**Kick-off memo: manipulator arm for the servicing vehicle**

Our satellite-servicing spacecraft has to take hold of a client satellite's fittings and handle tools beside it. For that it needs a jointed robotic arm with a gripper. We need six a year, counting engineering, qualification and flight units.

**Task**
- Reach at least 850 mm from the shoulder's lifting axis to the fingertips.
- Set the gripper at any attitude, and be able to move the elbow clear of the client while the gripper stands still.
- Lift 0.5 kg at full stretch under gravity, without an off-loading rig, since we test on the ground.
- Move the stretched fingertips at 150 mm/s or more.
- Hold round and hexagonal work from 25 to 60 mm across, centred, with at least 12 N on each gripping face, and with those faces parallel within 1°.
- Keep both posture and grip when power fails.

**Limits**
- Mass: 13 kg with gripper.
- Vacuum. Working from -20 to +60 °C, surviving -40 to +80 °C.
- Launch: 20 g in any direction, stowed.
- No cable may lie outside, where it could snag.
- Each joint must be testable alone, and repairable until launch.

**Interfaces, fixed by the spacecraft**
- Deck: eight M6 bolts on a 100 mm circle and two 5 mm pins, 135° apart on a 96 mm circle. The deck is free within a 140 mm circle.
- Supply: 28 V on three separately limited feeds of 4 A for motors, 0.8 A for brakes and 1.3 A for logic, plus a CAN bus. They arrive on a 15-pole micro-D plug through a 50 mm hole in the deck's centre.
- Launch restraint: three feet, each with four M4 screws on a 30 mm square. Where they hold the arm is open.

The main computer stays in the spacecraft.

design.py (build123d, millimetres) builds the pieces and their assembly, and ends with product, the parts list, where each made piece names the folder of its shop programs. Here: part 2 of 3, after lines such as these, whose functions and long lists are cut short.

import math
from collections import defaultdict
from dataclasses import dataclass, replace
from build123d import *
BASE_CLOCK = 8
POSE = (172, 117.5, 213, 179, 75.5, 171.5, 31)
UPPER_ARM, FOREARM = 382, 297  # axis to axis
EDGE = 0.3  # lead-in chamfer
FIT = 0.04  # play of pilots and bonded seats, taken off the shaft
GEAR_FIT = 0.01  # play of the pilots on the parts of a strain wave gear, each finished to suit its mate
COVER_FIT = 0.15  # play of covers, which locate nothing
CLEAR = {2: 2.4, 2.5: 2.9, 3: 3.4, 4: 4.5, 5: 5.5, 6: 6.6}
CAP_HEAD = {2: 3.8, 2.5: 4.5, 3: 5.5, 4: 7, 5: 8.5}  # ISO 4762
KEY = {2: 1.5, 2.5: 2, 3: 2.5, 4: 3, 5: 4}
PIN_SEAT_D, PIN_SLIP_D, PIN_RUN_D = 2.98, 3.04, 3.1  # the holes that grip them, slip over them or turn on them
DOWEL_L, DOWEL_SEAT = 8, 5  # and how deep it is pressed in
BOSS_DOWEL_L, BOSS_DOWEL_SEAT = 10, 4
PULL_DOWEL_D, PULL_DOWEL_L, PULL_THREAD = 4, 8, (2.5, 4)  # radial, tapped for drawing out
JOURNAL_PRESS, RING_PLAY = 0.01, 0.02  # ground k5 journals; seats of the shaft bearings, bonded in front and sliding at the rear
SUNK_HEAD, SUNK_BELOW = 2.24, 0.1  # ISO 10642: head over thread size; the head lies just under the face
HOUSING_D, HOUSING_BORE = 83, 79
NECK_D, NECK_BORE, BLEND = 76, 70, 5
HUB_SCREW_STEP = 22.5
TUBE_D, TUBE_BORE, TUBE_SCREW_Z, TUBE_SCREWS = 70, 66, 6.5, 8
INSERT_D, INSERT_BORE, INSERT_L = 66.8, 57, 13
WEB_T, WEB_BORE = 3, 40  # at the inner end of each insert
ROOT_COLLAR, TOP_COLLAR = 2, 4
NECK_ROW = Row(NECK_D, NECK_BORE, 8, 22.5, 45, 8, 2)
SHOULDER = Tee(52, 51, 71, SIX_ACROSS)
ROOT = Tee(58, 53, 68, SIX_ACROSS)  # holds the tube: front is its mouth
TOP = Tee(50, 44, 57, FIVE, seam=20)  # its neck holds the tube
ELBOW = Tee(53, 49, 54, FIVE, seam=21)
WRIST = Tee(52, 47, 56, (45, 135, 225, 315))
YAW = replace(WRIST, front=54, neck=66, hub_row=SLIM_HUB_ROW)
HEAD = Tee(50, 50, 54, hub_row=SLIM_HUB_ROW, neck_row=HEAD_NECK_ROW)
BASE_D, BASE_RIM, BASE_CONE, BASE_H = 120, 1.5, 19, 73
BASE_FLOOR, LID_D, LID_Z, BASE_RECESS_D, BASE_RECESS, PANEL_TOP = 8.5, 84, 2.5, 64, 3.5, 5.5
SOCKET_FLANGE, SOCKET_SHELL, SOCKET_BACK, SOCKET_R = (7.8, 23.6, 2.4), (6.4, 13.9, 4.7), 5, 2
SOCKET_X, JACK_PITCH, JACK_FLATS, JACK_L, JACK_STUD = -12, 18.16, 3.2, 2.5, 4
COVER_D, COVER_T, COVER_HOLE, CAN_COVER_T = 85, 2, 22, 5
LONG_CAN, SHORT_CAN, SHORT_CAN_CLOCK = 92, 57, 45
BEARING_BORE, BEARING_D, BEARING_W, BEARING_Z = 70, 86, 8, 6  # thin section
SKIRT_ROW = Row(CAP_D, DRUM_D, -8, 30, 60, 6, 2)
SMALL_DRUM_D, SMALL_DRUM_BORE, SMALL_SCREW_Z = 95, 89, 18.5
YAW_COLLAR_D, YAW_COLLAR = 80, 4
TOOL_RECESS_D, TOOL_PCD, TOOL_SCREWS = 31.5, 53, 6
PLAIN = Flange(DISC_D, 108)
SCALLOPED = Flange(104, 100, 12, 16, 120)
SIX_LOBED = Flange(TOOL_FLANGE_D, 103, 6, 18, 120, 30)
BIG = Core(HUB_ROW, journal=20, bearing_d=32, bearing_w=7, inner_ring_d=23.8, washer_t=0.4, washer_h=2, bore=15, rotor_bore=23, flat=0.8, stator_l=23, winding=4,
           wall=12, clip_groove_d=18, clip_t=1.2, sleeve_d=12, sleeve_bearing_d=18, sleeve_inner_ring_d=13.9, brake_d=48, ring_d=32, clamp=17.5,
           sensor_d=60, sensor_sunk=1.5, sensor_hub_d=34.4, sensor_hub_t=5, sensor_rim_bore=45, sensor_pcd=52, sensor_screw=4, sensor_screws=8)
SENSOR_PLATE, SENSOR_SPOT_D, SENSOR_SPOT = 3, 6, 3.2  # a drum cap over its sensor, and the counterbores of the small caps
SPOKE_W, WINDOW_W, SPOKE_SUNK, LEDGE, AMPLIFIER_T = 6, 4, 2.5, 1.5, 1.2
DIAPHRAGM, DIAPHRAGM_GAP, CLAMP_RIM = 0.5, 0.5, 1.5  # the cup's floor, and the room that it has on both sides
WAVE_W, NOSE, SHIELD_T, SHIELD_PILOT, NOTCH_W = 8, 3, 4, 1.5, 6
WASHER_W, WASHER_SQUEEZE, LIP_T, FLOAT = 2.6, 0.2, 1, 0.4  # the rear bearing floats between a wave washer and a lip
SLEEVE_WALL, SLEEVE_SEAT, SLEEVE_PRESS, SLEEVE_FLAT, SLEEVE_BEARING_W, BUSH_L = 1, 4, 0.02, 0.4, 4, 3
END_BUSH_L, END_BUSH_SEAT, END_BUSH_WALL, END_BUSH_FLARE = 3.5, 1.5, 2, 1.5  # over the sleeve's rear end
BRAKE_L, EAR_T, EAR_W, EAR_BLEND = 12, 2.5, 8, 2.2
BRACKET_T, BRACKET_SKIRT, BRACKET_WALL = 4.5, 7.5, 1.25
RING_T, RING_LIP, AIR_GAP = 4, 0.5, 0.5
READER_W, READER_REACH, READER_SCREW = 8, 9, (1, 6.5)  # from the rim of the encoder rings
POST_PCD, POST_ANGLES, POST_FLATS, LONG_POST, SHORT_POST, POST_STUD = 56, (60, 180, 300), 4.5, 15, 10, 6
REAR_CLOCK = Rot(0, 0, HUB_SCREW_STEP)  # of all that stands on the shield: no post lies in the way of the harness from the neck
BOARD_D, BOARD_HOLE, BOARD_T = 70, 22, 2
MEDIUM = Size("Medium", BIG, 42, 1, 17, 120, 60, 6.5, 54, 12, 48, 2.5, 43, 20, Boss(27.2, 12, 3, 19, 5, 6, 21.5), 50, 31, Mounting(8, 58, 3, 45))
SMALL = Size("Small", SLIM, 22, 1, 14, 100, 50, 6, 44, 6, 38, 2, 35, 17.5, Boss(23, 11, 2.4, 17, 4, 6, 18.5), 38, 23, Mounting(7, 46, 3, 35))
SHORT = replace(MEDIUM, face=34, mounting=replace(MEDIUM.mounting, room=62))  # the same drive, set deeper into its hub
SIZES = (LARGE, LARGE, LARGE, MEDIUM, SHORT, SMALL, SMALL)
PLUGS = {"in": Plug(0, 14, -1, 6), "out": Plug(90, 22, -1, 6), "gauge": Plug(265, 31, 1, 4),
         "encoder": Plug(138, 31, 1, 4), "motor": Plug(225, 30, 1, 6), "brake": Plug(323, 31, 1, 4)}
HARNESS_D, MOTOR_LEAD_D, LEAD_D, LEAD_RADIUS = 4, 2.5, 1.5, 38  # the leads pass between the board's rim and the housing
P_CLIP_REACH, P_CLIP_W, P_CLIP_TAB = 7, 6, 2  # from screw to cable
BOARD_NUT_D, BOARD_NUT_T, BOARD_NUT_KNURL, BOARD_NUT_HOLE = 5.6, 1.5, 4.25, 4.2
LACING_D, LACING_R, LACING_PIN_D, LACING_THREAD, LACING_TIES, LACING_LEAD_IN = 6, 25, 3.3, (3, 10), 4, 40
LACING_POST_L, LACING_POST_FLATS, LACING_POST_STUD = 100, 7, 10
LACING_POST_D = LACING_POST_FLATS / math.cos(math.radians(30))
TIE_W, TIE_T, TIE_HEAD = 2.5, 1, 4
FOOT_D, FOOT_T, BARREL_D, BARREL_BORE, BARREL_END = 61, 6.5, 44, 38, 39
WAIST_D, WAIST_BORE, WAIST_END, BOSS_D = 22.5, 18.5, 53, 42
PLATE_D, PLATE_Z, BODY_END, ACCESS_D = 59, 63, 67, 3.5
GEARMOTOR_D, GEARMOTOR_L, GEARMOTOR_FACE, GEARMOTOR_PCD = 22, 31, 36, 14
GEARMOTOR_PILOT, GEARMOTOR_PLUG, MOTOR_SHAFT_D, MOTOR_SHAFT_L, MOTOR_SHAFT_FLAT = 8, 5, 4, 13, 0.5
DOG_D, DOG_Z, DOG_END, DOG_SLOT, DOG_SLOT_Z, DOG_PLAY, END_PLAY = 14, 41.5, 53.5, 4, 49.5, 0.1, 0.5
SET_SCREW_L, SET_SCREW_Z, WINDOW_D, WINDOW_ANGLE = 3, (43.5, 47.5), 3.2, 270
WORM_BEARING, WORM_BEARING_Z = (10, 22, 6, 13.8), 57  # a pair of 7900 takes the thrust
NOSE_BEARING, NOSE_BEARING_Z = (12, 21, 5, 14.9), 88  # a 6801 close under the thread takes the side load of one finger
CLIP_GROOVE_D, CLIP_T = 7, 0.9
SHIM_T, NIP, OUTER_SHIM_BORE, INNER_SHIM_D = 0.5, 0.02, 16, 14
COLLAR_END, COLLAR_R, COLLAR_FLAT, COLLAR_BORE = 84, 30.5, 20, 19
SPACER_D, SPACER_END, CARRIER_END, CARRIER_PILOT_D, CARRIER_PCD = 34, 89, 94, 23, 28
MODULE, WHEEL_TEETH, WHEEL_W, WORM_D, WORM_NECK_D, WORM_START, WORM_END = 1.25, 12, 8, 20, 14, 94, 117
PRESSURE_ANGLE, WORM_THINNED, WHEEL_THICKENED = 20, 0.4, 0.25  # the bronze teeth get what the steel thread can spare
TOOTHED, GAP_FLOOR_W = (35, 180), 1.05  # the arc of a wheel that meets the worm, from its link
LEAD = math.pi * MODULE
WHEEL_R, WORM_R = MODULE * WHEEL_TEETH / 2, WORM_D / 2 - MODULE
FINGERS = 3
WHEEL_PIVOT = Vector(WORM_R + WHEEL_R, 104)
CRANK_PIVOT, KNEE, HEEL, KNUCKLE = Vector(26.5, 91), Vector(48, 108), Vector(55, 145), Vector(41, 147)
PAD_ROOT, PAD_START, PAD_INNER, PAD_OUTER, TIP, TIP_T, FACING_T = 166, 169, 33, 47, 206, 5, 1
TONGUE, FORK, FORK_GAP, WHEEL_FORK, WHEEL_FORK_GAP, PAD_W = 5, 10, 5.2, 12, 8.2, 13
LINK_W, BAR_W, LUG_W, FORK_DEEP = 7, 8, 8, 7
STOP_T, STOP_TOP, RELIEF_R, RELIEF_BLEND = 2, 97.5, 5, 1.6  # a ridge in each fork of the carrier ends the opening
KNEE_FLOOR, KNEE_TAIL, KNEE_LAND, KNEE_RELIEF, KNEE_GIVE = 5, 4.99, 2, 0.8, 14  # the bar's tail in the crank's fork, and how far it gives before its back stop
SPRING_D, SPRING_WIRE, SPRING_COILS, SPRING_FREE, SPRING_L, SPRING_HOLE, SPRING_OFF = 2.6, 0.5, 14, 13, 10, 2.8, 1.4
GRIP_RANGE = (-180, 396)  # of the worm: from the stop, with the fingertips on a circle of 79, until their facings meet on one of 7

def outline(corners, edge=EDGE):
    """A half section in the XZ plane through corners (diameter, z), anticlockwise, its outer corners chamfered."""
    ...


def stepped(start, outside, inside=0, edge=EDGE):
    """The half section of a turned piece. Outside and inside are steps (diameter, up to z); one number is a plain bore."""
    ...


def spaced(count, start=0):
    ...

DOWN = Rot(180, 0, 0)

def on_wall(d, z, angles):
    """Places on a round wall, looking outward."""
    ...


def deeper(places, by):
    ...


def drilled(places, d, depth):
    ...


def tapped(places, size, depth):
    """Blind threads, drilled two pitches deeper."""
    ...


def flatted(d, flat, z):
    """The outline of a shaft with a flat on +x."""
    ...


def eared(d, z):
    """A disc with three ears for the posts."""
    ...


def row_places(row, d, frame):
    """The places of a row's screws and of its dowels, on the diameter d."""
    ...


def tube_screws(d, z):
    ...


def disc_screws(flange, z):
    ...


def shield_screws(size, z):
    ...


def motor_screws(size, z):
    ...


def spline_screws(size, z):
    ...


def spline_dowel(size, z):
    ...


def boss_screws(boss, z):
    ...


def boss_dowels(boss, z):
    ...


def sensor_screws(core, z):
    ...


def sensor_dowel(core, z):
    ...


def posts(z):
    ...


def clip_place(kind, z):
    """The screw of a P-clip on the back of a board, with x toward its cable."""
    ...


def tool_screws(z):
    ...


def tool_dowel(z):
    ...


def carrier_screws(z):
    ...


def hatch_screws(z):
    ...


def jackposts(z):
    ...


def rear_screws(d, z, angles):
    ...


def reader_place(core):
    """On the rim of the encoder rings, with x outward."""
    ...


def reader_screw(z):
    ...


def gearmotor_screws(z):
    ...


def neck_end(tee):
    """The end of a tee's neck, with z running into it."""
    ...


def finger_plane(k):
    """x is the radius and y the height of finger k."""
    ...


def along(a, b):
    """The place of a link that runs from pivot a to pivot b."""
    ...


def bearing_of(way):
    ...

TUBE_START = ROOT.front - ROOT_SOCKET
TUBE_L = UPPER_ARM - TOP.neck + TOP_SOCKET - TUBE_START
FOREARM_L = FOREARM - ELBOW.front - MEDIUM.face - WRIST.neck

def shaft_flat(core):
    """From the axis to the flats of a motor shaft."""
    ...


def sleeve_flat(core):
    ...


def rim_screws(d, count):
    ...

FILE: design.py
# ---------------------------------------------------------------- gripper

def make_gripper_body():
    with BuildPart() as body:
        revolve(stepped(-2, [(TOOL_RECESS_D - FIT, 0), (FOOT_D, FOOT_T), (BARREL_D, BARREL_END), (WAIST_D, WAIST_END), (BOSS_D, PLATE_Z), (PLATE_D, BODY_END)],
                        [(TOOL_RECESS_D - 3, 2), (BARREL_BORE, GEARMOTOR_FACE), (GEARMOTOR_PILOT, BARREL_END), (WAIST_BORE, WORM_BEARING_Z - SHIM_T + NIP),
                         (WORM_BEARING[1], BODY_END)]), Axis.Z)
        drilled(tool_screws(FOOT_T), CLEAR[3], FOOT_T)  # the heads stand proud, as no counterbore passes the plate
        drilled(tool_dowel(FOOT_T), PIN_SEAT_D, FOOT_T)
        drilled(tool_screws(BODY_END), ACCESS_D, BODY_END - PLATE_Z)  # for the driver
        drilled(gearmotor_screws(BARREL_END), CLEAR[2], BARREL_END - GEARMOTOR_FACE)
        tapped(carrier_screws(BODY_END), 3, 9)
        for z in SET_SCREW_Z:
            drilled(on_wall(WAIST_D, z, [WINDOW_ANGLE]), WINDOW_D, 3)
    return body.part


def make_dog():
    """Sits on the gearhead's shaft and turns the worm by its tongue, so that no thrust and no side load reach the gearhead"""
    with BuildPart() as dog:
        revolve(stepped(DOG_Z, [(DOG_D, DOG_END)], MOTOR_SHAFT_D), Axis.Z)
        with Locations((0, 0, DOG_SLOT_Z)):
            Box(2 * DOG_D, DOG_SLOT, DOG_D, align=(Align.CENTER, Align.CENTER, Align.MIN), mode=Mode.SUBTRACT)
        for z in SET_SCREW_Z:
            drilled(on_wall(DOG_D, z, [WINDOW_ANGLE]), 2.5, DOG_D / 2)
    return dog.part


def lug(pivot, foot):
    """The side view of a round-headed lug that stands on the height foot."""
    with BuildSketch() as shape:
        with Locations(pivot):
            Circle(LUG_W / 2)
            Rectangle(LUG_W, pivot.Y - foot, align=(Align.CENTER, Align.MAX))
            Circle(PIN_SEAT_D / 2, mode=Mode.SUBTRACT)
    return shape.sketch


def make_collar():
    """Three-cornered, with a lug for each outer link. It nips the outer rings of the thrust bearings against their shim."""
    bearing_top = WORM_BEARING_Z + 2 * WORM_BEARING[2]
    with BuildPart() as collar:
        revolve(stepped(BODY_END, [(2 * COLLAR_R + 1, COLLAR_END)],
                        [(WORM_BEARING[1], bearing_top), (COLLAR_BORE, COLLAR_END - 2), (CARRIER_PILOT_D, COLLAR_END)]), Axis.Z)
        with BuildSketch(Plane.XY.offset(BODY_END)):
            RegularPolygon(COLLAR_FLAT, FINGERS, major_radius=False)
        extrude(amount=COLLAR_END - BODY_END, mode=Mode.INTERSECT)
        for k in range(FINGERS):
            extrude(finger_plane(k) * lug(CRANK_PIVOT, COLLAR_END), amount=TONGUE / 2, both=True)
        drilled([finger_plane(k) * Pos(CRANK_PIVOT.X, CRANK_PIVOT.Y, TONGUE / 2) for k in range(FINGERS)], PIN_RUN_D, TONGUE)
        drilled(carrier_screws(COLLAR_END), CLEAR[3], COLLAR_END - BODY_END)
    return collar.part


def make_spacer():
    """Sets the height of the wheel pivots on the worm."""
    with BuildPart() as spacer:
        revolve(stepped(COLLAR_END, [(SPACER_D, SPACER_END)], CARRIER_PILOT_D), Axis.Z)
        drilled(carrier_screws(SPACER_END), CLEAR[3], SPACER_END - COLLAR_END)
    return spacer.part


def make_carrier():
    """Holds the worm's nose bearing, and has a fork with a stop for each toothed link."""
    reach, bore = WHEEL_PIVOT.X + LUG_W / 2, NOSE_BEARING[1] + RING_PLAY
    with BuildPart() as carrier:
        revolve(stepped(COLLAR_END - 1.5, [(CARRIER_PILOT_D - GEAR_FIT, SPACER_END + 1)], bore), Axis.Z)
        with BuildSketch(Plane.XY.offset(SPACER_END)) as plate:
            Circle(SPACER_D / 2)
            with PolarLocations(reach, FINGERS):
                Rectangle(LUG_W, WHEEL_FORK, align=(Align.MAX, Align.CENTER))
            fillet([v for v in plate.vertices() if abs(math.hypot(v.X, v.Y) - SPACER_D / 2) < 1e-3], 3.2)
            Circle(bore / 2, mode=Mode.SUBTRACT)
        extrude(amount=CARRIER_END - SPACER_END)
        for k in range(FINGERS):
            for side in (-WHEEL_FORK / 2, WHEEL_FORK_GAP / 2):
                extrude(finger_plane(k) * Pos(0, 0, side) * lug(WHEEL_PIVOT, CARRIER_END), amount=(WHEEL_FORK - WHEEL_FORK_GAP) / 2)
        with BuildSketch(Plane.XY.offset(CARRIER_END)):
            with PolarLocations(reach, FINGERS):
                Rectangle(STOP_T, WHEEL_FORK, align=(Align.MAX, Align.CENTER))
        extrude(amount=STOP_TOP - CARRIER_END)
        drilled(carrier_screws(CARRIER_END), CLEAR[3], CARRIER_END - SPACER_END)
    return carrier.part


def worm_groove():
    """Root radius and root width of the worm's groove."""
    deep = 1.25 * MODULE
    return WORM_R - deep, LEAD / 2 + WORM_THINNED - 2 * deep * math.tan(math.radians(PRESSURE_ANGLE))


def worm_journals():
    """Diameter, start and end of the seats of the thrust bearings and of the nose bearing."""
    return [(WORM_BEARING[0] + JOURNAL_PRESS, WORM_BEARING_Z - SHIM_T + 0.05, WORM_BEARING_Z + 2 * WORM_BEARING[2]),
            (NOSE_BEARING[0] + JOURNAL_PRESS, NOSE_BEARING_Z, NOSE_BEARING_Z + NOSE_BEARING[2])]


def worm_blank():
    (rear_d, rear, rear_end), (nose_d, nose, nose_end) = worm_journals()
    return stepped(DOG_SLOT_Z + END_PLAY, [(WORM_BEARING[0] - COVER_FIT, WORM_BEARING_Z - SHIM_T - CLIP_T), (CLIP_GROOVE_D, rear), (rear_d, rear_end),
                                           (NOSE_BEARING[0] - FIT, nose), (nose_d, nose_end), (WORM_NECK_D, WORM_START), (WORM_D, WORM_END)])


def make_worm():
    """Single start, right hand. Its lead angle of 4 degrees and the gearhead behind it keep a grip without power."""
    root, width = worm_groove()
    outer = WORM_D / 2 + 0.3
    flank = (outer - root) * math.tan(math.radians(PRESSURE_ANGLE))
    first = WHEEL_PIVOT.Y - 4.5 * LEAD
    with BuildSketch(Plane.XZ) as groove:
        Polygon((root, first - width / 2), (outer, first - width / 2 - flank), (outer, first + width / 2 + flank), (root, first + width / 2), align=None)
    turn = sweep(groove.sketch, Helix(LEAD, LEAD, root, (0, 0, first)), is_frenet=True)
    with BuildPart() as worm:
        revolve(worm_blank(), Axis.Z)
        for k in range(1, 9):
            add(Pos(0, 0, k * LEAD) * turn, mode=Mode.SUBTRACT)
        with BuildSketch(Plane.YZ):
            with Locations(*[(way * (DOG_SLOT - DOG_PLAY + WORM_D) / 2, DOG_END + END_PLAY) for way in (-1, 1)]):
                RectangleRounded(WORM_D, WORM_D, END_PLAY, align=(Align.CENTER, Align.MAX))
        extrude(amount=WORM_D, both=True, mode=Mode.SUBTRACT)
    return worm.part


def gap_section(z):
    """One gap between involute teeth, along +x, at the height z over the middle of the wheel. It follows the worm's curve and lead."""
    angle, shift = math.radians(PRESSURE_ANGLE), WORM_R - math.sqrt(WORM_R ** 2 - z ** 2)
    base, root = WHEEL_R * math.cos(angle), WHEEL_R - 1.25 * MODULE + shift
    pitch_gap = LEAD / 2 - WHEEL_THICKENED - 2 * shift * math.tan(angle)

    def flank(r):
        roll = math.acos(base / r)
        half = max(pitch_gap / (2 * WHEEL_R) - math.tan(angle) + angle + math.tan(roll) - roll, GAP_FLOOR_W / (2 * r))
        return r * math.cos(half), r * math.sin(half)

    low, middle, high = flank(base + 0.1), flank(WHEEL_R + 0.4 * MODULE), flank(WHEEL_R + 1.2 * MODULE)
    twist = math.degrees(math.asin(z / WORM_R) * MODULE / (2 * WHEEL_R))
    with BuildSketch(Plane.XY.offset(z).rotated((0, 0, twist))) as gap:
        with BuildLine():
            Polyline((root, 0), (root, GAP_FLOOR_W / 2), low)
            ThreePointArc(low, middle, high)
            Line(high, (high[0] + 1, 0))
            mirror(about=Plane.XZ)
        make_face()
    return gap.sketch


def tooth_gap():
    with BuildPart() as gap:
        loft([gap_section(way * (WHEEL_W / 2 + 0.1)) for way in (-1, 0, 1)])
    return gap.part


def gap_angles(k):
    """Each finger meets the worm a third of a turn later, so its teeth stand a third of a pitch on."""
    step = 360 / WHEEL_TEETH
    first = (180 - bearing_of(KNUCKLE - WHEEL_PIVOT) - step * k / FINGERS) % step
    return [angle for angle in spaced(WHEEL_TEETH, first) if TOOTHED[0] < angle < TOOTHED[1]]


def inner_link_blank(k):
    """Past its last tooth the wheel is cut back for the carrier's ridge, up to the face that stops on it."""
    length, rim = (KNUCKLE - WHEEL_PIVOT).length, WHEEL_R + MODULE
    opened, stop = bearing_of(KNUCKLE - WHEEL_PIVOT) + GRIP_RANGE[0] / WHEEL_TEETH, LUG_W / 2
    last = Vector(2 * rim, 0).rotate(Axis.Z, gap_angles(k)[-1] + opened)
    with BuildSketch() as relief:
        Polygon((0, 0), last, (stop, -2 * rim), (stop, 0), align=None)
        Circle(RELIEF_R, mode=Mode.SUBTRACT)
        fillet([v for v in relief.vertices() if abs(math.hypot(v.X, v.Y) - RELIEF_R) < 1e-3], RELIEF_BLEND)
    with BuildPart() as link:
        with BuildSketch():
            Circle(rim)
            add(relief.sketch, rotation=-opened, mode=Mode.SUBTRACT)
        extrude(amount=WHEEL_W / 2, both=True)
        with Locations((length / 2, 0, 0)):
            Box(length / 3, LINK_W, WHEEL_W)
        with BuildSketch():
            with Locations((length / 2, 0)):
                SlotCenterToCenter(length, LINK_W)
        extrude(amount=TONGUE / 2, both=True)
        drilled([Pos(x, 0, WHEEL_W / 2) for x in (0, length)], PIN_RUN_D, WHEEL_W)
    return link.part


def make_inner_link(k):
    """Its root is a sector of a throated worm wheel."""
    gap = tooth_gap()
    with BuildPart() as link:
        add(inner_link_blank(k))
        with Locations(*[Rot(0, 0, angle) for angle in gap_angles(k)]):
            add(gap, mode=Mode.SUBTRACT)
    return link.part


def knee_spring():
    """The floor of the spring's hole in the crank, with z toward the bar's tail."""
    return Pos((KNEE - CRANK_PIVOT).length - KNEE_FLOOR + KNEE_RELIEF - SPRING_L, -SPRING_OFF, 0) * Rot(0, 90, 0)


def make_crank():
    """The short part of the bent outer link, forked at both ends."""
    length = (KNEE - CRANK_PIVOT).length
    with BuildPart() as crank:
        with BuildSketch():
            with Locations((length / 2, 0)):
                SlotCenterToCenter(length, LINK_W)
        extrude(amount=FORK / 2, both=True)
        Box(2 * FORK_DEEP, 2 * LINK_W, FORK_GAP, mode=Mode.SUBTRACT)
        with Locations((length, 0, 0)):
            Box(2 * KNEE_FLOOR, 2 * LINK_W, FORK_GAP, mode=Mode.SUBTRACT)
        drilled([knee_spring() * Pos(0, 0, SPRING_L)], SPRING_HOLE, SPRING_L)
        drilled([Pos(x, 0, FORK / 2) for x in (0, length)], PIN_SEAT_D, FORK)
    return crank.part


def make_outer_bar():
    """The long part of the outer link. Spring and grip press its tail on the floor of the crank's fork; a knock on the finger's back makes the knee give."""
    length, half = (HEEL - KNEE).length, LINK_W / 2
    bend = bearing_of(KNEE - CRANK_PIVOT) - bearing_of(HEEL - KNEE)
    land, seat = half - KNEE_LAND, KNEE_RELIEF - KNEE_FLOOR
    with BuildPart() as bar:
        with BuildSketch():
            with Locations((length / 2, 0)):
                SlotCenterToCenter(length, BAR_W)
            Polygon((0, half), (-KNEE_TAIL, half), (-KNEE_TAIL, land), (seat, land - KNEE_RELIEF), (seat, -half), (0, -half), align=None, rotation=bend)
        extrude(amount=TONGUE / 2, both=True)
        drilled([Pos(x, 0, TONGUE / 2) for x in (0, length)], PIN_RUN_D, TONGUE)
    return bar.part


def make_knee_spring():
    return make_ring(SPRING_D, SPRING_D - 2 * SPRING_WIRE, 0, SPRING_L, 0)


def make_finger():
    """x is the radius and y the height, as it stands open."""
    half, face = LINK_W / 2, PAD_INNER + FACING_T
    with BuildPart() as finger:
        with BuildSketch() as side:
            with Locations(along(KNUCKLE, HEEL) * Pos((HEEL - KNUCKLE).length / 2, 0)):
                SlotCenterToCenter((HEEL - KNUCKLE).length, LINK_W)
            Polygon((KNUCKLE.X - half, KNUCKLE.Y), (PAD_OUTER, KNUCKLE.Y), (PAD_OUTER, PAD_ROOT), (PAD_INNER + TIP_T, TIP), (face, TIP),
                    (face, PAD_START), (KNUCKLE.X - half, PAD_ROOT - 4), align=None)
            fillet([v for v in side.vertices() if abs(v.X - PAD_OUTER) < 1e-3 and v.Y < PAD_ROOT - 1], 2.2)
        extrude(amount=PAD_W / 2, both=True)
        with Locations(*[(KNUCKLE.X, PAD_ROOT, way * FORK) for way in (-1, 1)]):
            Box(TIP, TIP, FORK, align=(Align.CENTER, Align.MAX, Align.CENTER), mode=Mode.SUBTRACT)
        with Locations((KNUCKLE.X, KNUCKLE.Y + half + 1.5, 0)):
            Box(TIP, TIP, FORK_GAP, align=(Align.CENTER, Align.MAX, Align.CENTER), mode=Mode.SUBTRACT)
        drilled([Pos(p.X, p.Y, FORK / 2) for p in (KNUCKLE, HEEL)], PIN_SEAT_D, FORK)
    return finger.part


def make_facing():
    """Rubber on the finger's pad, for friction"""
    with BuildPart() as facing:
        with BuildSketch():
            Rectangle(TIP - PAD_START, PAD_W)
        extrude(amount=FACING_T)
    return facing.part


# ---------------------------------------------------------------- bought parts

def make_ring(d, bore, start, end, edge=EDGE):
    with BuildPart() as ring:
        revolve(stepped(start, [(d, end)], bore, edge), Axis.Z)
    return ring.part


def make_cap_screw(size, length):
    tip = 0.12 * size
    with BuildPart() as screw:
        revolve(outline([(0, -length), (size - 2 * tip, -length), (size, tip - length), (size, 0), (CAP_HEAD[size], 0), (CAP_HEAD[size], size), (0, size)], 0), Axis.Z)
        with BuildSketch(Plane.XY.offset(size)):
            RegularPolygon(KEY[size] / 2, 6, major_radius=False)
        extrude(amount=-0.55 * size, mode=Mode.SUBTRACT)
    return screw.part


def make_sunk_screw(size, length):
    head, tip = SUNK_HEAD * size, 0.1 * size
    with BuildPart() as screw:
        revolve(outline([(0, -length), (size - 2 * tip, -length), (size, tip - length), (size, (size - head) / 2), (head, 0), (0, 0)], 0), Axis.Z)
        with BuildSketch():
            RegularPolygon(0.32 * size, 6, major_radius=False)
        extrude(amount=-0.44 * size, mode=Mode.SUBTRACT)
    return screw.part


def make_set_screw(size, length):
    with BuildPart() as screw:
        revolve(stepped(-length, [(size, 0)]), Axis.Z)
        with BuildSketch():
            RegularPolygon(size / 4, 6, major_radius=False)
        extrude(amount=-0.45 * size, mode=Mode.SUBTRACT)
    return screw.part


def make_post(length, size=2.5, flats=POST_FLATS, stud=POST_STUD):
    """A hexagon spacer with a stud toward -z."""
    with BuildPart() as post:
        with BuildSketch():
            RegularPolygon(flats / 2, 6, major_radius=False)
        extrude(amount=length)
        revolve(stepped(-stud, [(size, 0)], edge=0), Axis.Z)
        drilled([Pos(0, 0, length)], size, min(stud, length - 0.5))
    return post.part


def make_pull_dowel():
    """z = 0 is its tapped end."""
    size, depth = PULL_THREAD
    with BuildPart() as dowel:
        revolve(stepped(-PULL_DOWEL_L, [(PULL_DOWEL_D, 0)], [(0, -depth), (size, 0)], 0.2), Axis.Z)
    return dowel.part


def make_board_nut():
    """Its knurled shank is pressed into the board, whose top lies at z = 0."""
    with BuildPart() as nut:
        revolve(stepped(-BOARD_NUT_T, [(BOARD_NUT_KNURL, 0), (BOARD_NUT_D, BOARD_NUT_T)], 2.5, 0.1), Axis.Z)
    return nut.part


def make_p_clip(kind, d):
    """Hangs under z = 0, drawn shut on its cable and as one with the steel eyelet that takes the screw's load"""
    radius = PLUGS[kind].height / 2
    with BuildPart() as clip:
        with BuildSketch(Plane.XZ):
            with Locations((P_CLIP_REACH, 0)):
                Rectangle(P_CLIP_REACH + P_CLIP_W / 2, P_CLIP_TAB, align=Align.MAX)
            with Locations((P_CLIP_REACH, -radius)):
                Circle(radius)
                Circle(d / 2, mode=Mode.SUBTRACT)
        extrude(amount=P_CLIP_W / 2, both=True)
        drilled([Pos(0, 0, 0)], CLEAR[2.5], P_CLIP_TAB)
    return clip.part


def make_tie(d):
    """Drawn tight round a bar of that diameter and the harness, which lies toward -x."""
    apart = (d + HARNESS_D) / 2
    lean = math.degrees(math.acos((d - HARNESS_D) / 2 / apart))

    def loop(grown):
        big, small = d / 2 + grown, HARNESS_D / 2 + grown
        spoke, centre = Vector(-1, 0).rotate(Axis.Z, -lean), Vector(-apart, 0)
        with BuildSketch() as shape:
            with BuildLine():
                RadiusArc((big, 0), spoke * big, -big)
                Line(spoke * big, centre + spoke * small)
                RadiusArc(centre + spoke * small, (-apart - small, 0), -small)
                mirror(about=Plane.XZ)
            make_face()
        return shape.sketch

    with BuildPart() as tie:
        extrude(loop(TIE_T), amount=TIE_W / 2, both=True)
        with Locations((-apart / 2, apart / 2, 0)):
            Box(TIE_HEAD, TIE_HEAD, TIE_HEAD, align=(Align.CENTER, Align.MIN, Align.CENTER))
        extrude(loop(0), amount=TIE_HEAD, both=True, mode=Mode.SUBTRACT)
    return tie.part


def make_circlip(core):
    with BuildPart() as clip:
        with BuildSketch():
            Circle(core.clip_groove_d / 2 + 2 * core.clip_t)
            Circle(core.clip_groove_d / 2, mode=Mode.SUBTRACT)
            Rectangle(core.journal, 2 * core.clip_t, align=(Align.MIN, Align.CENTER), mode=Mode.SUBTRACT)
        extrude(amount=core.clip_t)
    return clip.part


def make_clip():
    with BuildPart() as clip:
        with BuildSketch():
            Circle(CLIP_GROOVE_D)
            Circle(CLIP_GROOVE_D / 2, mode=Mode.SUBTRACT)
            Rectangle(2 * CLIP_GROOVE_D, 0.85 * CLIP_GROOVE_D, align=(Align.MIN, Align.CENTER), mode=Mode.SUBTRACT)
        extrude(amount=CLIP_T)
    return clip.part


def make_stator(size):
    core = size.core
    with BuildPart() as stator:
        revolve(stepped(0, [(size.stator_d - 3, core.winding), (size.stator_d - FIT, core.stator_l - core.winding), (size.stator_d - 3, core.stator_l)],
                        size.rotor_d + 0.8), Axis.Z)
    return stator.part


def make_rotor(size):
    core = size.core
    return make_ring(size.rotor_d, core.rotor_bore, core.winding - 1, core.stator_l + 1 - core.winding)


def make_circular_spline(size):
    with BuildPart() as spline:
        revolve(stepped(-size.pilot, [(size.pilot_d - GEAR_FIT, 0), (size.spline_d, size.spline_w)], size.cup_d + 0.4), Axis.Z)
        drilled(spline_screws(size, size.spline_w), CLEAR[3], size.spline_w)
        drilled(spline_dowel(size, size.spline_w), PIN_SLIP_D, size.spline_w)
    return spline.part


def make_flexspline(size):
    boss, top = size.boss, size.spline_w + size.cup_l
    with BuildPart() as cup:
        revolve(stepped(-1, [(size.cup_d, top - boss.t + DIAPHRAGM), (boss.d - GEAR_FIT, top)], [(size.cup_d - 1.2, top - boss.t), (boss.bore, top)], 0.1), Axis.Z)
        drilled(boss_screws(boss, top), CLEAR[boss.screw], boss.t)
        drilled(boss_dowels(boss, top), PIN_SLIP_D, boss.t)
    return cup.part


def make_wave_generator(size):
    core = size.core
    with BuildPart() as plug:
        revolve(stepped(-1, [(size.cup_d - 1.4, WAVE_W - 2), (core.journal + 6, WAVE_W - 1)], core.bore), Axis.Z)
        extrude(flatted(core.journal - 1, core.flat, -1), amount=WAVE_W, mode=Mode.SUBTRACT)
        drilled([Pos(0, 0, -0.4)], core.journal - 1, 0.6)
    return plug.part


def make_wave_washer(core):
    """Three waves with a gap, under z = 0; its crests are drawn into the brake's pilot."""
    radius, rise = (core.bearing_d - WASHER_W) / 2 - 0.3, (core.washer_h + WASHER_SQUEEZE - core.washer_t) / 2
    with BuildPart() as washer:
        for angle in range(10, 351, 10):
            with BuildSketch(Plane.XZ.rotated((0, 0, angle))):
                with Locations((radius, -core.washer_t / 2 - rise * (1 + math.cos(math.radians(3 * angle))))):
                    Rectangle(WASHER_W, core.washer_t)
        loft()
    return washer.part


def make_brake(core):
    """Coil, springs, armature and pressure plate; z = 0 is its mounting face. Its pilot backs the wave washer."""
    pilot = SHIELD_T + 1 - LIP_T - FLOAT - core.washer_h
    with BuildPart() as brake:
        revolve(stepped(-BRAKE_L, [(core.brake_d - GEAR_FIT, 0), (core.bearing_d - GEAR_FIT, pilot)],
                        [(core.journal + 5, -4.1), (core.brake_d - 5, -1.9), (core.journal + 5, pilot)]), Axis.Z)
        with BuildSketch():
            add(eared(core.brake_d + 0.5, 0))
            Circle(core.brake_d / 2 - 1.5, mode=Mode.SUBTRACT)
        extrude(amount=-EAR_T)
    return brake.part


def make_brake_disc(core):
    with BuildPart() as disc:
        revolve(stepped(-9, [(core.journal + 4, -4), (core.brake_d - 6, -2), (core.journal + 4, -1)], core.bore), Axis.Z)
        extrude(flatted(core.journal - 1, core.flat, 0), amount=-BRAKE_L, mode=Mode.SUBTRACT)
    return disc.part


def ring_screw(d):
    """Where the set screw of an encoder ring crosses that diameter."""
    return on_wall(d, RING_T / 2, [0])


def make_motor_ring(core):
    """Its lip stops on the end of the shaft, which sets its air gap."""
    with BuildPart() as ring:
        revolve(stepped(0, [(core.ring_d, RING_T)], core.bore), Axis.Z)
        extrude(flatted(core.journal - 1, core.flat, RING_LIP), amount=RING_T, mode=Mode.SUBTRACT)
        drilled(ring_screw(core.ring_d), 2.5, core.ring_d / 2)
    return ring.part


def make_output_ring(core):
    """Its hub stops on the sleeve's bearing, which sets its air gap."""
    with BuildPart() as ring:
        revolve(stepped(0, [(core.ring_d, RING_T), (core.sleeve_inner_ring_d, RING_T + AIR_GAP)]), Axis.Z)
        extrude(flatted(core.sleeve_d, SLEEVE_FLAT, 0), amount=RING_T + AIR_GAP, mode=Mode.SUBTRACT)
        drilled(ring_screw(core.ring_d), 2.5, core.ring_d / 2)
    return ring.part

def make_reader():
    """A read head on each face. It sits in the bracket's slot, and a tab takes its screw."""
    with BuildPart() as reader:
        with BuildSketch():
            Circle((READER_W - FIT) / 2)
            Rectangle(READER_REACH, READER_W - FIT, align=(Align.MIN, Align.CENTER))
        extrude(amount=-BRACKET_T)
        with BuildSketch(Plane.XY.offset(-EAR_T)):
            with Locations((READER_SCREW[0], READER_SCREW[1] / 2)):
                SlotCenterToCenter(READER_SCREW[1], 2 * CLEAR[2], rotation=90)
        extrude(amount=EAR_T - BRACKET_T)
        drilled(reader_screw(-BRACKET_T), CLEAR[2], BRACKET_T - EAR_T)
    return reader.part


def make_connector(kind):
    """A keyed socket hanging under z = 0, drawn as one with its plug, whose lead leaves at x = 0"""
    plug = PLUGS[kind]
    with BuildPart() as connector:
        with Locations((-plug.length, 0, 0)):
            Box(plug.height, plug.d + 2, plug.height, align=(Align.MIN, Align.CENTER, Align.MAX))
        with BuildSketch(Plane.YZ):
            with Locations((0, -plug.height / 2)):
                Circle(plug.d / 2)
        extrude(amount=-plug.d)
    return connector.part


def make_base_socket():
    """Its flange lies on the lid's panel, and its wires leave the potted back sideways."""
    width, length, thick = SOCKET_FLANGE
    with BuildPart() as socket:
        with Locations((SOCKET_X, 0, PANEL_TOP)):
            Box(width, length, thick, align=(Align.CENTER, Align.CENTER, Align.MIN))
        with BuildSketch(Plane.XY.offset(PANEL_TOP - SOCKET_SHELL[2])):
            with Locations((SOCKET_X, 0)):
                RectangleRounded(*SOCKET_SHELL[:2], SOCKET_R)
        shell = extrude(amount=SOCKET_SHELL[2] + thick + SOCKET_BACK)
        extrude(offset(shell.faces().sort_by(Axis.Z)[0], -0.4, mode=Mode.PRIVATE), amount=SOCKET_SHELL[2], dir=(0, 0, 1), mode=Mode.SUBTRACT)
        drilled(jackposts(PANEL_TOP), 2, thick)
    return socket.part


def make_gearmotor():
    """The socket in its back is drawn as one with the harness's last plug, whose collet grips the wires"""
    plug_d = PLUGS["out"].d
    with BuildPart() as motor:
        revolve(stepped(-GEARMOTOR_L - GEARMOTOR_PLUG, [(plug_d, -GEARMOTOR_L - 2), (plug_d + 2, -GEARMOTOR_L), (GEARMOTOR_D, 0), (GEARMOTOR_PILOT - FIT, 2)],
                        [(0, -4), (MOTOR_SHAFT_D + 0.06, 2)]), Axis.Z)
        drilled(gearmotor_screws(0), 2, 4)
    return motor.part


def make_gearmotor_shaft():
    with BuildPart() as shaft:
        revolve(stepped(-4, [(MOTOR_SHAFT_D - 0.02, MOTOR_SHAFT_L)]), Axis.Z)
        with Locations(Rot(0, 0, WINDOW_ANGLE) * Pos(MOTOR_SHAFT_D / 2 - MOTOR_SHAFT_FLAT, 0, 5)):
            Box(MOTOR_SHAFT_D, MOTOR_SHAFT_D, MOTOR_SHAFT_L, align=(Align.MIN, Align.CENTER, Align.MIN), mode=Mode.SUBTRACT)
    return shaft.part


# ---------------------------------------------------------------- the chain of frames

def on_neck(frame, tee):
    """The frame of a tee whose neck ends at the origin of frame."""
    return frame * neck_end(tee).inverse()


HUBS, OUTPUTS, TEES = [], [], {}


def add_joint(frame):
    """Notes the frames of the next joint, and gives the face of its cap."""
    k = len(HUBS)
    HUBS.append(frame)
    OUTPUTS.append(frame * Rot(0, 0, POSE[k]))
    return OUTPUTS[k] * Pos(0, 0, SIZES[k].face)


def add_tee(name, face, tee):
    TEES[name] = on_neck(face, tee)
    return TEES[name] * Pos(0, 0, tee.front)


BASE = Rot(0, 0, BASE_CLOCK)
cap_face = add_joint(BASE * Pos(0, 0, BASE_H))
cap_face = add_joint(add_tee("shoulder", cap_face, SHOULDER))
add_tee("root", cap_face, ROOT)
cap_face = add_joint(add_tee("top", TEES["root"] * Pos(0, 0, UPPER_ARM - TOP.neck), TOP))
FOREARM_ROOT = add_joint(add_tee("elbow", cap_face, ELBOW))
cap_face = add_joint(add_tee("pitch", FOREARM_ROOT * Pos(0, 0, FOREARM_L), WRIST))
cap_face = add_joint(add_tee("yaw", cap_face, YAW))
TOOL = add_joint(add_tee("head", cap_face * Pos(0, 0, YAW_COLLAR), HEAD))
LINKS = ("base", "shoulder", "upper arm", "elbow", "forearm", "wrist", "head", "hand")
AXES = ("J1 base", "J2 shoulder", "J3 elbow", "J4 forearm roll", "J5 wrist pitch", "J6 wrist yaw", "J7 tool roll")


# ---------------------------------------------------------------- where each copy goes, in the order of assembly

PLACES, BODIES, JOINS = defaultdict(list), defaultdict(list), []
UP, BACK = (0, 0, 1), (0, 0, -1)


def point(frame, x=0, y=0, z=0):
    return [round(v, 3) for v in (frame * Pos(x, y, z)).position]


def direction(frame, way=UP):
    return [round(v, 5) for v in (frame * Pos(*way)).position - frame.position]


def copy(piece, body, place):
    """Notes one more copy of a piece, and gives its name."""
    PLACES[piece].append(place)
    BODIES[body].append(f"{piece}-{len(PLACES[piece])}")
    return BODIES[body][-1]


class Steps(list):
    """The steps that build one group, with places and ways given in its frame."""

    def __init__(self, frame):
        super().__init__()
        self.frame = frame

    def bring(self, names, way, travel):
        self.append({"put": names, "from": direction(self.frame, way), "travel": travel} if self else {"put": names})

    def put(self, piece, body, place=Pos(0, 0, 0), way=UP, travel=120):
        name = copy(piece, body, self.frame * place)
        self.bring([name], way, travel)
        return name

    def put_unit(self, parts, place, way=UP, travel=120):
        """The fixed and the moving part of a bought unit, each as (piece, body)."""
        names = [copy(piece, body, self.frame * place) for piece, body in parts]
        self.bring(names, way, travel)
        return names

    def put_group(self, name, steps, way=UP, travel=130):
        self.append({"group": name, "steps": steps})
        self.append({"put": [f"@{name}"], "from": direction(self.frame, way), "travel": travel})

    def screw(self, piece, body, places, travel=12):
        """Each screw comes along its own axis; those that lie parallel go in one step."""
        ways = defaultdict(list)
        for place in places:
            ways[tuple(direction(self.frame * place))].append(copy(piece, body, self.frame * place))
        self.extend({"put": names, "from": list(way), "travel": travel} for way, names in ways.items())
        return [name for names in ways.values() for name in names]

    def dowel(self, body, places, seat, piece="Dowel", depth=DOWEL_SEAT):
        JOINS.extend([name, seat, "press"] for name in self.screw(piece, body, deeper(places, depth), 30))

    def sink(self, piece, body, places, travel=9):
        return self.screw(piece, body, deeper(places, SUNK_BELOW), travel)

    def fasten(self, row, body, spigot, frame=Pos(0, 0, 0)):
        """Presses a row's dowels into the spigot, and then tightens its screws."""
        screws, dowels = row_places(row, row.socket_d, frame)
        JOINS.extend([name, spigot, "press"] for name in self.sink("Pull dowel", body, dowels))
        self.sink(f"Sunk screw M{row.screw}x{row.length}", body, screws)

    def clip(self, k, kind):
        """Shuts a P-clip on its lead behind the board of joint k."""
        self.frame, place = HUBS[k] * REAR_CLOCK, clip_place(kind, SIZES[k].board)
        self.put("Gauge clip" if kind == "gauge" else "Harness clip", LINKS[k], place, BACK, 15)
        self.screw("Cap screw M2.5x6" if kind == "out" else "Cap screw M2.5x8", LINKS[k], deeper([place * DOWN], -P_CLIP_TAB))

    def tie(self, piece, body, place, bar):
        name = copy(piece, body, self.frame * place)
        self.append({"put": [name], "in_place": "tied"})
        JOINS.append([name, bar, "tie"])


def plug_place(size, kind):
    plug = PLUGS[kind]
    return Rot(0, 0, plug.angle) * Pos(plug.mouth, 0, size.board) * Rot(0, 0, 90 - 90 * plug.way)


def upper_arm_ties():
    """Where the harness is tied to the lacing bar, in the frame of the root housing."""
    first, last = TUBE_START + INSERT_L + LACING_LEAD_IN, TUBE_START + TUBE_L - INSERT_L - LACING_LEAD_IN
    return [first + (last - first) * k / (LACING_TIES - 1) for k in range(LACING_TIES)]


def forearm_tie():
    """Where the harness is tied to the post in the forearm, in the frame of J4."""
    return MEDIUM.sensor_top + SENSOR_PLATE + LACING_POST_L - 2 * TIE_W


def build_motor(k):
    """Builds the motor of joint k aside, with its wave generator. Gives its steps, its stator and rotor, and that generator."""
    size, fixed, rotor, steps = SIZES[k], LINKS[k], f"J{k + 1} rotor", Steps(HUBS[k] * REAR_CLOCK)
    a, b = size.name, "Big" if size.core is BIG else "Slim"
    bearing = [(f"{b} shaft bearing outer ring", fixed), (f"{b} shaft bearing inner ring", rotor)]
    housing = steps.put(f"{a} motor housing", fixed, Pos(0, 0, size.motor_rear))
    front_ring, front = steps.put_unit(bearing, Pos(0, 0, size.front_bearing), BACK)
    stator = steps.put(f"{a} stator", fixed, Pos(0, 0, size.stator), BACK)
    spindle = Steps(steps.frame)
    shaft = spindle.put(f"{b} motor shaft", rotor, Pos(0, 0, size.seat))
    magnets = spindle.put(f"{a} rotor", rotor, Pos(0, 0, size.stator), BACK)
    steps.put_group(f"J{k + 1} spindle", spindle, BACK)
    steps.put(f"{a} shield", fixed, Pos(0, 0, size.motor_rear), BACK)
    steps.sink("Sunk screw M2.5x8", fixed, shield_screws(size, size.shield_rear))
    _, rear = steps.put_unit(bearing, Pos(0, 0, size.rear_bearing), BACK)
    wave = steps.put(f"{a} wave generator", rotor, Pos(0, 0, size.seat))
    JOINS.append([steps.put(f"{b} circlip", rotor, Pos(0, 0, size.seat + WAVE_W - 1)), shaft, "snap"])
    JOINS.extend([one, other, "glue"] for one, other in ((stator, housing), (front_ring, housing), (magnets, shaft)))
    JOINS.extend([ring, shaft, "press"] for ring in (front, rear))
    return steps, [stator, magnets], wave


def build_joint(k):
    """Builds joint k aside. Gives its steps, the copies that its drive names, and its hub and cap.

    The circular spline goes on first, and the cup into it while it is still round. Through the open hub the cup's boss is
    dialled true to 0.01 while the drum is turned, and the sensor's screws are tightened; their friction holds 130 Nm, or 45 in
    a small joint. With the play of the spline's pilot and of the bearing's inner seat, the cup lies 0.015 off the spline's
    axis at worst. The motor comes last, from behind and as yet without its brake: its shaft is turned by hand while the wave
    generator enters the cup, and on until its three screws are tight.
    Screws and a circlip hold all that wears, so the joint comes apart again in the opposite order.
    """
    size, fixed, moving, rotor = SIZES[k], LINKS[k], LINKS[k + 1], f"J{k + 1} rotor"
    core, turned, steps, rear_frame = size.core, Rot(0, 0, POSE[k]), Steps(HUBS[k]), HUBS[k] * REAR_CLOCK
    a, b = size.name, "Big" if core is BIG else "Slim"

    def encoder_ring(piece, body, z, flat):
        ring = steps.put(piece, body, Pos(0, 0, z), BACK)
        steps.screw("Set screw M2.5x3", body, [Pos(0, 0, z) * place for place in ring_screw(2 * (flat + SET_SCREW_L))])
        return ring

    hub = steps.put("Pitch hub" if size is SHORT else f"{a} hub", fixed)
    steps.dowel(fixed, spline_dowel(size, size.seat), hub)
    steps.put("Seal ring", fixed)
    style, bearings = {5: "Yaw", 6: "Tool"}.get(k, ""), Steps(OUTPUTS[k])
    drum = bearings.put({3: "Roll drum", 4: "Pitch drum"}.get(k, f"{style or a} drum"), moving)
    for n in reversed(range(size.bearings)):  # a pair stands back to back
        kind = "Angular bearing" if size.bearings > 1 else "Crossed roller bearing"
        bearings.put_unit([(f"{kind} inner ring", fixed), (f"{kind} outer ring", moving)], Pos(0, 0, BEARING_Z + n * BEARING_W), BACK)
    bearings.put("Outer ring nut", moving, Pos(0, 0, BEARING_Z) * DOWN, BACK)
    bearings.put(f"{style} bearing disc".strip().capitalize(), moving, way=BACK)
    bearings.sink("Sunk screw M2x4", moving, disc_screws({"Yaw": SCALLOPED, "Tool": SIX_LOBED}.get(style, PLAIN), 0))
    steps.put_group(f"J{k + 1} drum", bearings)
    steps.put("Ring nut", fixed, Pos(0, 0, size.nut))
    steps.put(f"{a} circular spline", fixed, Pos(0, 0, size.seat))
    steps.screw("Cap screw M3x12", fixed, spline_screws(size, size.seat + size.spline_w), 45)

    output = Steps(OUTPUTS[k])
    clamp = output.put(f"{a} clamp ring", moving, Pos(0, 0, size.clamp))
    output.dowel(moving, boss_dowels(size.boss, size.clamp + size.clamp_t), clamp, "Boss dowel", BOSS_DOWEL_SEAT)
    sleeve = output.put(f"{b} sleeve", moving, turned.inverse() * REAR_CLOCK * Pos(0, 0, size.output_ring - END_BUSH_SEAT), BACK, 20)
    cup = output.put(f"{a} flexspline", moving, Pos(0, 0, size.seat))
    gauging = Steps(OUTPUTS[k])
    sensor = gauging.put(f"{a} torque sensor", moving, Pos(0, 0, size.sensor_top))
    gauging.dowel(moving, sensor_dowel(core, size.sensor_top), sensor)
    bush = gauging.put(f"{b} cable bush", moving, Pos(0, 0, size.sensor_hub - BUSH_L))
    amplifier = gauging.put(f"{b} gauge amplifier", moving, Pos(0, 0, size.sensor_top - LEDGE))
    output.put_group(f"J{k + 1} sensor", gauging)
    output.screw("Cap screw M5x16" if core is BIG else "Cap screw M4x12", moving, boss_screws(size.boss, size.sensor_hub), 30)
    steps.put_group(f"J{k + 1} cup", output)
    steps.frame = OUTPUTS[k]
    if size is SMALL:
        cap = steps.put("Yaw cap" if style == "Yaw" else "Tool flange", moving)
        steps.sink("Sunk screw M2x6", moving, rim_screws(SMALL_DRUM_D, 12 if style == "Yaw" else 6))
        steps.screw("Cap screw M3x8", moving, sensor_screws(core, size.face - SENSOR_SPOT), 30)
    else:
        cap = steps.put("Pitch cap" if k == 4 else "Drum cap", moving, Pos(0, 0, size.face))
        steps.fasten(SKIRT_ROW, moving, drum, Pos(0, 0, size.face))
        places = sensor_screws(core, size.sensor_top + SENSOR_PLATE)
        if size is MEDIUM:  # in the forearm a post stands in for the first screw
            post = steps.put("Lacing post", moving, places.pop(0), UP, 30)
            steps.tie("Post tie", moving, Pos(core.sensor_pcd / 2, 0, forearm_tie()), post)
        steps.screw("Cap screw M4x10", moving, places, 30)

    steps.frame = rear_frame
    motor, coils, wave = build_motor(k)
    steps.put_group(f"J{k + 1} motor", motor, BACK)
    steps.screw(f"Cap screw M{size.mounting.screw}x{size.mounting.length}", fixed, motor_screws(size, size.shield_rear), 50)
    steps.put(f"{b} wave washer", fixed, Pos(0, 0, size.rear_bearing), BACK)
    steps.put_unit([(f"{b} brake", fixed), (f"{b} brake disc", rotor)], Pos(0, 0, size.shield_rear), BACK)
    steps.screw("Long post", fixed, posts(size.shield_rear - EAR_T))
    encoder_ring(f"{b} motor encoder ring", rotor, size.bracket + AIR_GAP, shaft_flat(core))
    sensing = Steps(rear_frame * Pos(0, 0, size.bracket))
    bracket = sensing.put(f"{b} encoder bracket", fixed)
    tail_ring, _ = sensing.put_unit([(f"{b} sleeve bearing outer ring", fixed), (f"{b} sleeve bearing inner ring", moving)], Pos(0, 0, -BRACKET_T), BACK, 20)
    sensing.put("Encoder reader", fixed, reader_place(core), BACK, 20)
    sensing.screw("Cap screw M2x5", fixed, [reader_place(core) * place for place in reader_screw(-BRACKET_T)])
    steps.put_group(f"J{k + 1} bracket", sensing, BACK)
    steps.screw("Short post", fixed, posts(size.bracket - EAR_T))
    output_ring = encoder_ring(f"{b} output encoder ring", moving, size.output_ring, sleeve_flat(core))
    end_bush = steps.put(f"{b} end bush", moving, Pos(0, 0, size.output_ring), BACK, 20)

    electronics = Steps(rear_frame)
    board = electronics.put("Drive board", fixed, Pos(0, 0, size.board))
    nut = electronics.put("Board nut", fixed, clip_place("out", size.board + BOARD_T), UP, 15)
    for kind in PLUGS:
        piece = "Bus connector" if kind in ("in", "out") else f"{kind.capitalize()} connector"
        JOINS.append([electronics.put(piece, fixed, plug_place(size, kind), BACK, 15), board, "solder"])
    steps.put_group(f"J{k + 1} electronics", electronics, BACK)
    steps.screw("Cap screw M2.5x6", fixed, posts(size.board)[:1 if k else 2])  # the feed of J1 has no clip: it is potted, and lies on the lid
    steps.clip(k, "gauge")

    JOINS.extend([one, other, "glue"] for one, other in ((tail_ring, bracket), (bush, sensor), (amplifier, sensor), (end_bush, output_ring)))
    JOINS.extend([one, other, "press"] for one, other in ((sleeve, clamp), (nut, board)))
    return steps, {"motor": coils, "gear": [wave, cup], "hub": hub, "cap": cap}


def finger_bodies(k):
    return [f"{name} {k + 1}" for name in ("inner link", "crank", "outer bar", "finger")]


def build_gripper(order):
    """Builds the gripper aside and bolts it to the tool flange. Gives the copies that its drive and its joints name."""
    hand, steps = LINKS[-1], Steps(TOOL)
    body = steps.put("Gripper body", hand)
    JOINS.append([steps.put("Dowel", hand, tool_dowel(DOWEL_SEAT - DOWEL_L)[0], BACK, 15), body, "press"])
    motor = steps.put_unit([("Gearmotor", hand), ("Gearmotor shaft", "worm")], Pos(0, 0, GEARMOTOR_FACE), BACK)
    steps.screw("Cap screw M2x6", hand, gearmotor_screws(BARREL_END), 40)
    steps.put("Drive dog", "worm", travel=40)
    flat = MOTOR_SHAFT_D / 2 - MOTOR_SHAFT_FLAT
    steps.screw("Set screw M2.5x3", "worm", [on_wall(2 * (flat + SET_SCREW_L), z, [WINDOW_ANGLE])[0] for z in SET_SCREW_Z])

    spindle = Steps(TOOL)
    worm = spindle.put("Worm", "worm")

    def bearing(name, z):
        _, inner = spindle.put_unit([(f"{name} outer ring", hand), (f"{name} inner ring", "worm")], Pos(0, 0, z), BACK, 60)
        JOINS.append([inner, worm, "press"])

    bearing("Nose bearing", NOSE_BEARING_Z)
    spindle.put("Collar", hand, way=BACK, travel=60)
    for n in (1, 0):  # face to face
        bearing("Worm bearing", WORM_BEARING_Z + n * WORM_BEARING[2])
    spindle.put("Inner shim", "worm", Pos(0, 0, WORM_BEARING_Z - SHIM_T), BACK, 15)
    JOINS.append([spindle.put("Worm clip", "worm", Pos(0, 0, WORM_BEARING_Z - SHIM_T - CLIP_T), (-1, 0, 0), 15), worm, "snap"])
    steps.put("Outer shim", hand, Pos(0, 0, WORM_BEARING_Z - SHIM_T), UP, 20)
    steps.put_group("worm spindle", spindle)
    steps.put("Spacer ring", hand)
    carrier = steps.put("Carrier", hand)
    steps.screw("Cap screw M3x35", hand, carrier_screws(CARRIER_END), 50)

    def pin(group, piece, length, body, plane, at, fork):
        name, = group.screw(piece, body, [plane * Pos(at.X, at.Y, -length / 2)], length + 1)
        JOINS.append([name, fork, "press"])

    fingers = []
    for k in range(FINGERS):
        plane, (inner, lower, upper, tip) = finger_plane(k), finger_bodies(k)
        outward, at_crank = direction(plane, (1, 0, 0)), plane * along(CRANK_PIVOT, KNEE)
        link = copy(f"Inner link {'ABC'[k]}", inner, TOOL * plane * along(WHEEL_PIVOT, KNUCKLE))
        steps.append({"put": [link], "path": [direction(TOOL * plane, way) for way in ((4, 0, 0), (25, 25, 0))]})  # over the ridge, then level into mesh
        pin(steps, "Wheel pin", WHEEL_FORK, hand, plane, WHEEL_PIVOT, carrier)
        knee, lengthwise = Steps(TOOL), direction(at_crank, (1, 0, 0))
        crank = knee.put("Crank", lower, at_crank)
        spring = knee.put("Knee spring", lower, at_crank * knee_spring(), lengthwise, 25)
        bar = knee.put("Outer bar", upper, plane * along(KNEE, HEEL), lengthwise, 25)
        pin(knee, "Pivot pin", FORK, lower, plane, KNEE, crank)
        steps.put_group(f"outer link {k + 1}", knee, outward, 40)
        pin(steps, "Pivot pin", FORK, lower, plane, CRANK_PIVOT, crank)
        finger = steps.put("Finger", tip, plane, UP, 40)
        for at in (KNUCKLE, HEEL):
            pin(steps, "Pivot pin", FORK, tip, plane, at, finger)
        on_pad = plane * Pos(PAD_INNER + FACING_T, (PAD_START + TIP) / 2) * Rot(0, 0, 90) * Rot(-90, 0, 0)
        JOINS.append([steps.put("Facing", tip, on_pad, direction(on_pad), 10), finger, "glue"])
        fingers.append({"link": link, "crank": crank, "spring": spring, "bar": bar})
    order.frame = TOOL
    order.put_group("gripper", steps)
    for place in tool_screws(FOOT_T):  # in from the side under the plate, then down
        moves = [direction(TOOL * place, way) for way in ((0, 0, 14), (20, 0, 0))]
        order.append({"put": [copy("Cap screw M3x12", hand, TOOL * place)], "path": moves})
    return motor, worm, carrier, fingers


def build_arm():
    """From the base outward: each housing goes on the cap before it, then takes its joint and its cover.

    Each length of the harness is plugged in and clipped from the open rear of the two housings that it joins. Those of upper arm
    and gripper come with their link, and go back through the sleeve as it is seated.
    """
    order, drives, last = Steps(BASE), [], len(AXES) - 1

    def mount_joint():
        k = len(drives)
        steps, named = build_joint(k)
        drives.append(named)
        if k not in (1, last):
            steps.clip(k, "out")
        order.frame = HUBS[k]
        order.put_group(f"joint {k + 1}", steps)
        order.fasten(SIZES[k].core.hub_row, LINKS[k], named["hub"])
        if k:
            order.clip(k, "in")

    def mount_tee(piece, name, tee, spigot=None):
        order.frame, body = TEES[name], LINKS[len(drives)]
        order.put(piece, body, way=(1, 0, 0))
        order.fasten(tee.neck_row, body, spigot or drives[-1]["cap"], neck_end(tee))
        mount_joint()

    def close(steps, piece, body, end, screws, clock=0):
        steps.frame = end
        steps.put(piece, body, Rot(0, 0, clock), BACK, 30)
        steps.sink("Sunk screw M2.5x6", body, rear_screws(HOUSING_D, 0, screws))

    def rear_of(name, tee):
        return TEES[name] * Pos(0, 0, -tee.rear)

    order.put("Base", "base")
    mount_joint()
    floor = Steps(BASE)
    floor.put("Base lid", "base")
    floor.put("Base socket", "base", travel=20)
    floor.screw("Jackpost", "base", jackposts(BASE_RECESS))
    order.frame = BASE
    order.put_group("floor", floor, BACK, 20)
    order.sink("Sunk screw M2x6", "base", hatch_screws(LID_Z - COVER_T))
    mount_tee("Shoulder housing", "shoulder", SHOULDER)

    arm, lacing, body = Steps(TEES["root"]), Steps(TEES["root"]), "upper arm"
    tube = arm.put("Upper arm tube", body, Pos(0, 0, TUBE_START))
    ends = (TUBE_START + TUBE_SCREW_Z, TUBE_START + TUBE_L - TUBE_SCREW_Z)
    lacing.put("Tube insert", body, Pos(0, 0, ends[0]))
    bar = lacing.put("Lacing bar", body, Pos(LACING_R, 0, TUBE_START + INSERT_L), UP, 20)
    lacing.screw("Cap screw M3x12", body, [Pos(LACING_R, 0, TUBE_START + INSERT_L - WEB_T) * DOWN], 20)
    for z in upper_arm_ties():
        lacing.tie("Bar tie", body, Pos(LACING_R, 0, z), bar)
    arm.put_group("laced harness", lacing, BACK, TUBE_L + 10)
    JOINS.append([arm.put("Root collar", body, Pos(0, 0, ROOT.front), BACK, 30), tube, "glue"])
    JOINS.append([arm.put("Root housing", body, way=BACK, travel=30), tube, "glue"])
    arm.sink("Sunk screw M3x12", body, tube_screws(HOUSING_D, ends[0]), 15)
    arm.put("Tube insert", body, Pos(0, 0, ends[1]) * DOWN, UP, 30)
    JOINS.append([arm.put("Top collar", body, Pos(0, 0, UPPER_ARM - TOP.neck - TOP_COLLAR), UP, 30), tube, "glue"])
    JOINS.append([arm.put("Top housing", body, TEES["root"].inverse() * TEES["top"], UP, 30), tube, "glue"])
    arm.sink("Sunk screw M3x8", body, tube_screws(NECK_D, ends[1]), 11)
    order.frame = TEES["root"]
    order.put_group("upper arm", arm, (1, 0, 0), 40)
    order.fasten(ROOT.neck_row, body, drives[-1]["cap"], neck_end(ROOT))
    order.clip(1, "out")
    close(order, "Shoulder cover", "shoulder", rear_of("shoulder", SHOULDER), SHOULDER.rear_screws, 30)
    close(order, "Root block", body, rear_of("root", ROOT), ROOT.rear_screws)
    mount_joint()
    close(order, "Top cover", body, rear_of("top", TOP), TOP.rear_screws)

    mount_tee("Elbow housing", "elbow", ELBOW)
    close(order, "Elbow block", "elbow", rear_of("elbow", ELBOW), ELBOW.rear_screws)
    order.frame = FOREARM_ROOT
    spigot = order.put("Forearm tube", "forearm")
    order.fasten(NECK_ROW, "forearm", drives[-1]["cap"])
    for housing, name, tee, can, length, cover, clock in (("Wrist housing", "pitch", WRIST, "Long can", LONG_CAN, "Can cover", 0),
                                                          ("Yaw housing", "yaw", YAW, "Short can", SHORT_CAN, "Wrist block", SHORT_CAN_CLOCK)):
        body = LINKS[len(drives)]
        mount_tee(housing, name, tee, spigot if tee is WRIST else None)
        close(order, can, body, rear_of(name, tee), tee.rear_screws)
        close(order, cover, body, rear_of(name, tee) * Pos(0, 0, -length), spaced(6, clock), clock)
    mount_tee("Tool head", "head", HEAD)
    gripper = build_gripper(order)
    order.clip(last, "out")
    order.frame = rear_of("head", HEAD)
    order.put("Head cover", "head", way=BACK, travel=30)
    order.sink("Sunk screw M2x6", "head", hatch_screws(-COVER_T))
    return order, drives, gripper


ORDER, DRIVES, (GRIP_MOTOR, WORM, CARRIER, FINGER_COPIES) = build_arm()


# ---------------------------------------------------------------- cables

def cable(d, finish, way):
    """A cable along way, a list of (body, point), with each corner rounded to three diameters and a little more."""
    points, through = [Vector(p) for _, p in way], []
    legs = [(q - p).normalized() for p, q in zip(points, points[1:])]
    for k, (body, _) in enumerate(way):
        before, after = legs[max(k - 1, 0)], legs[min(k, len(legs) - 1)]
        reach = 3.05 * d * math.tan(math.radians(before.get_angle(after)) / 2)
        stops = [(points[k] - before * reach, before), (points[k] + after * reach, after)] if reach > 0.01 else [(points[k], after)]
        through += [[body, [round(v, 2) for v in p], [round(v, 4) for v in heading]] for p, heading in stops]
    return {"d": d, "finish": finish, "through": through}


def polar(k, angle, radius, z):
    return point(HUBS[k] * REAR_CLOCK * Rot(0, 0, angle), radius, 0, z)


def plug_level(k, kind):
    return SIZES[k].board - PLUGS[kind].height / 2


def at_plug(k, kind, radius=None):
    """The mouth of a plug of joint k, or a point in line with it."""
    return LINKS[k], polar(k, PLUGS[kind].angle, PLUGS[kind].mouth if radius is None else radius, plug_level(k, kind))


def harness(k):
    """From the board of joint k through its sleeve, and through the neck of the next housing to the next board.

    Its twelve loose PTFE wires, which twist with the joint along their whole length, are drawn as one cable
    """
    size, body = SIZES[k], LINKS[k + 1]
    way = [at_plug(k, "out"), at_plug(k, "out", 0), (body, polar(k, 0, 0, size.boss_top))]

    def tied(frame, x, first, last):
        """Over to a bar that lies off the axis, and along it from its first tie to its last."""
        return [(body, point(frame, r, 0, z)) for r, z in ((0, first - LACING_LEAD_IN), (x, first - 2 * TIE_W), (x, last + 2 * TIE_W))]

    if k == len(SIZES) - 1:
        return cable(HARNESS_D, "black plastic", way + [(body, point(TOOL, z=GEARMOTOR_FACE - GEARMOTOR_L - GEARMOTOR_PLUG))])
    if k == 1:
        ties = upper_arm_ties()
        way += [(body, point(TEES["root"])), *tied(TEES["root"], LACING_R - (LACING_D + HARNESS_D) / 2, ties[0], ties[-1])]
    if size is MEDIUM:
        way += tied(OUTPUTS[k], (BIG.sensor_pcd - LACING_POST_D - HARNESS_D) / 2, forearm_tie(), forearm_tie())
    centre, level = -(SHOULDER, TOP, ELBOW, WRIST, YAW, HEAD)[k].front, plug_level(k + 1, "in")
    beside = (REAR_CLOCK * clip_place("in", 0) * Pos(P_CLIP_REACH, 0)).position.Y
    corners = ((-52, 0, centre), (-38.5, beside, level), (beside / math.tan(math.radians(HUB_SCREW_STEP)), beside, level))
    return cable(HARNESS_D, "black plastic", way + [*((body, point(HUBS[k + 1], *corner)) for corner in corners), at_plug(k + 1, "in")])
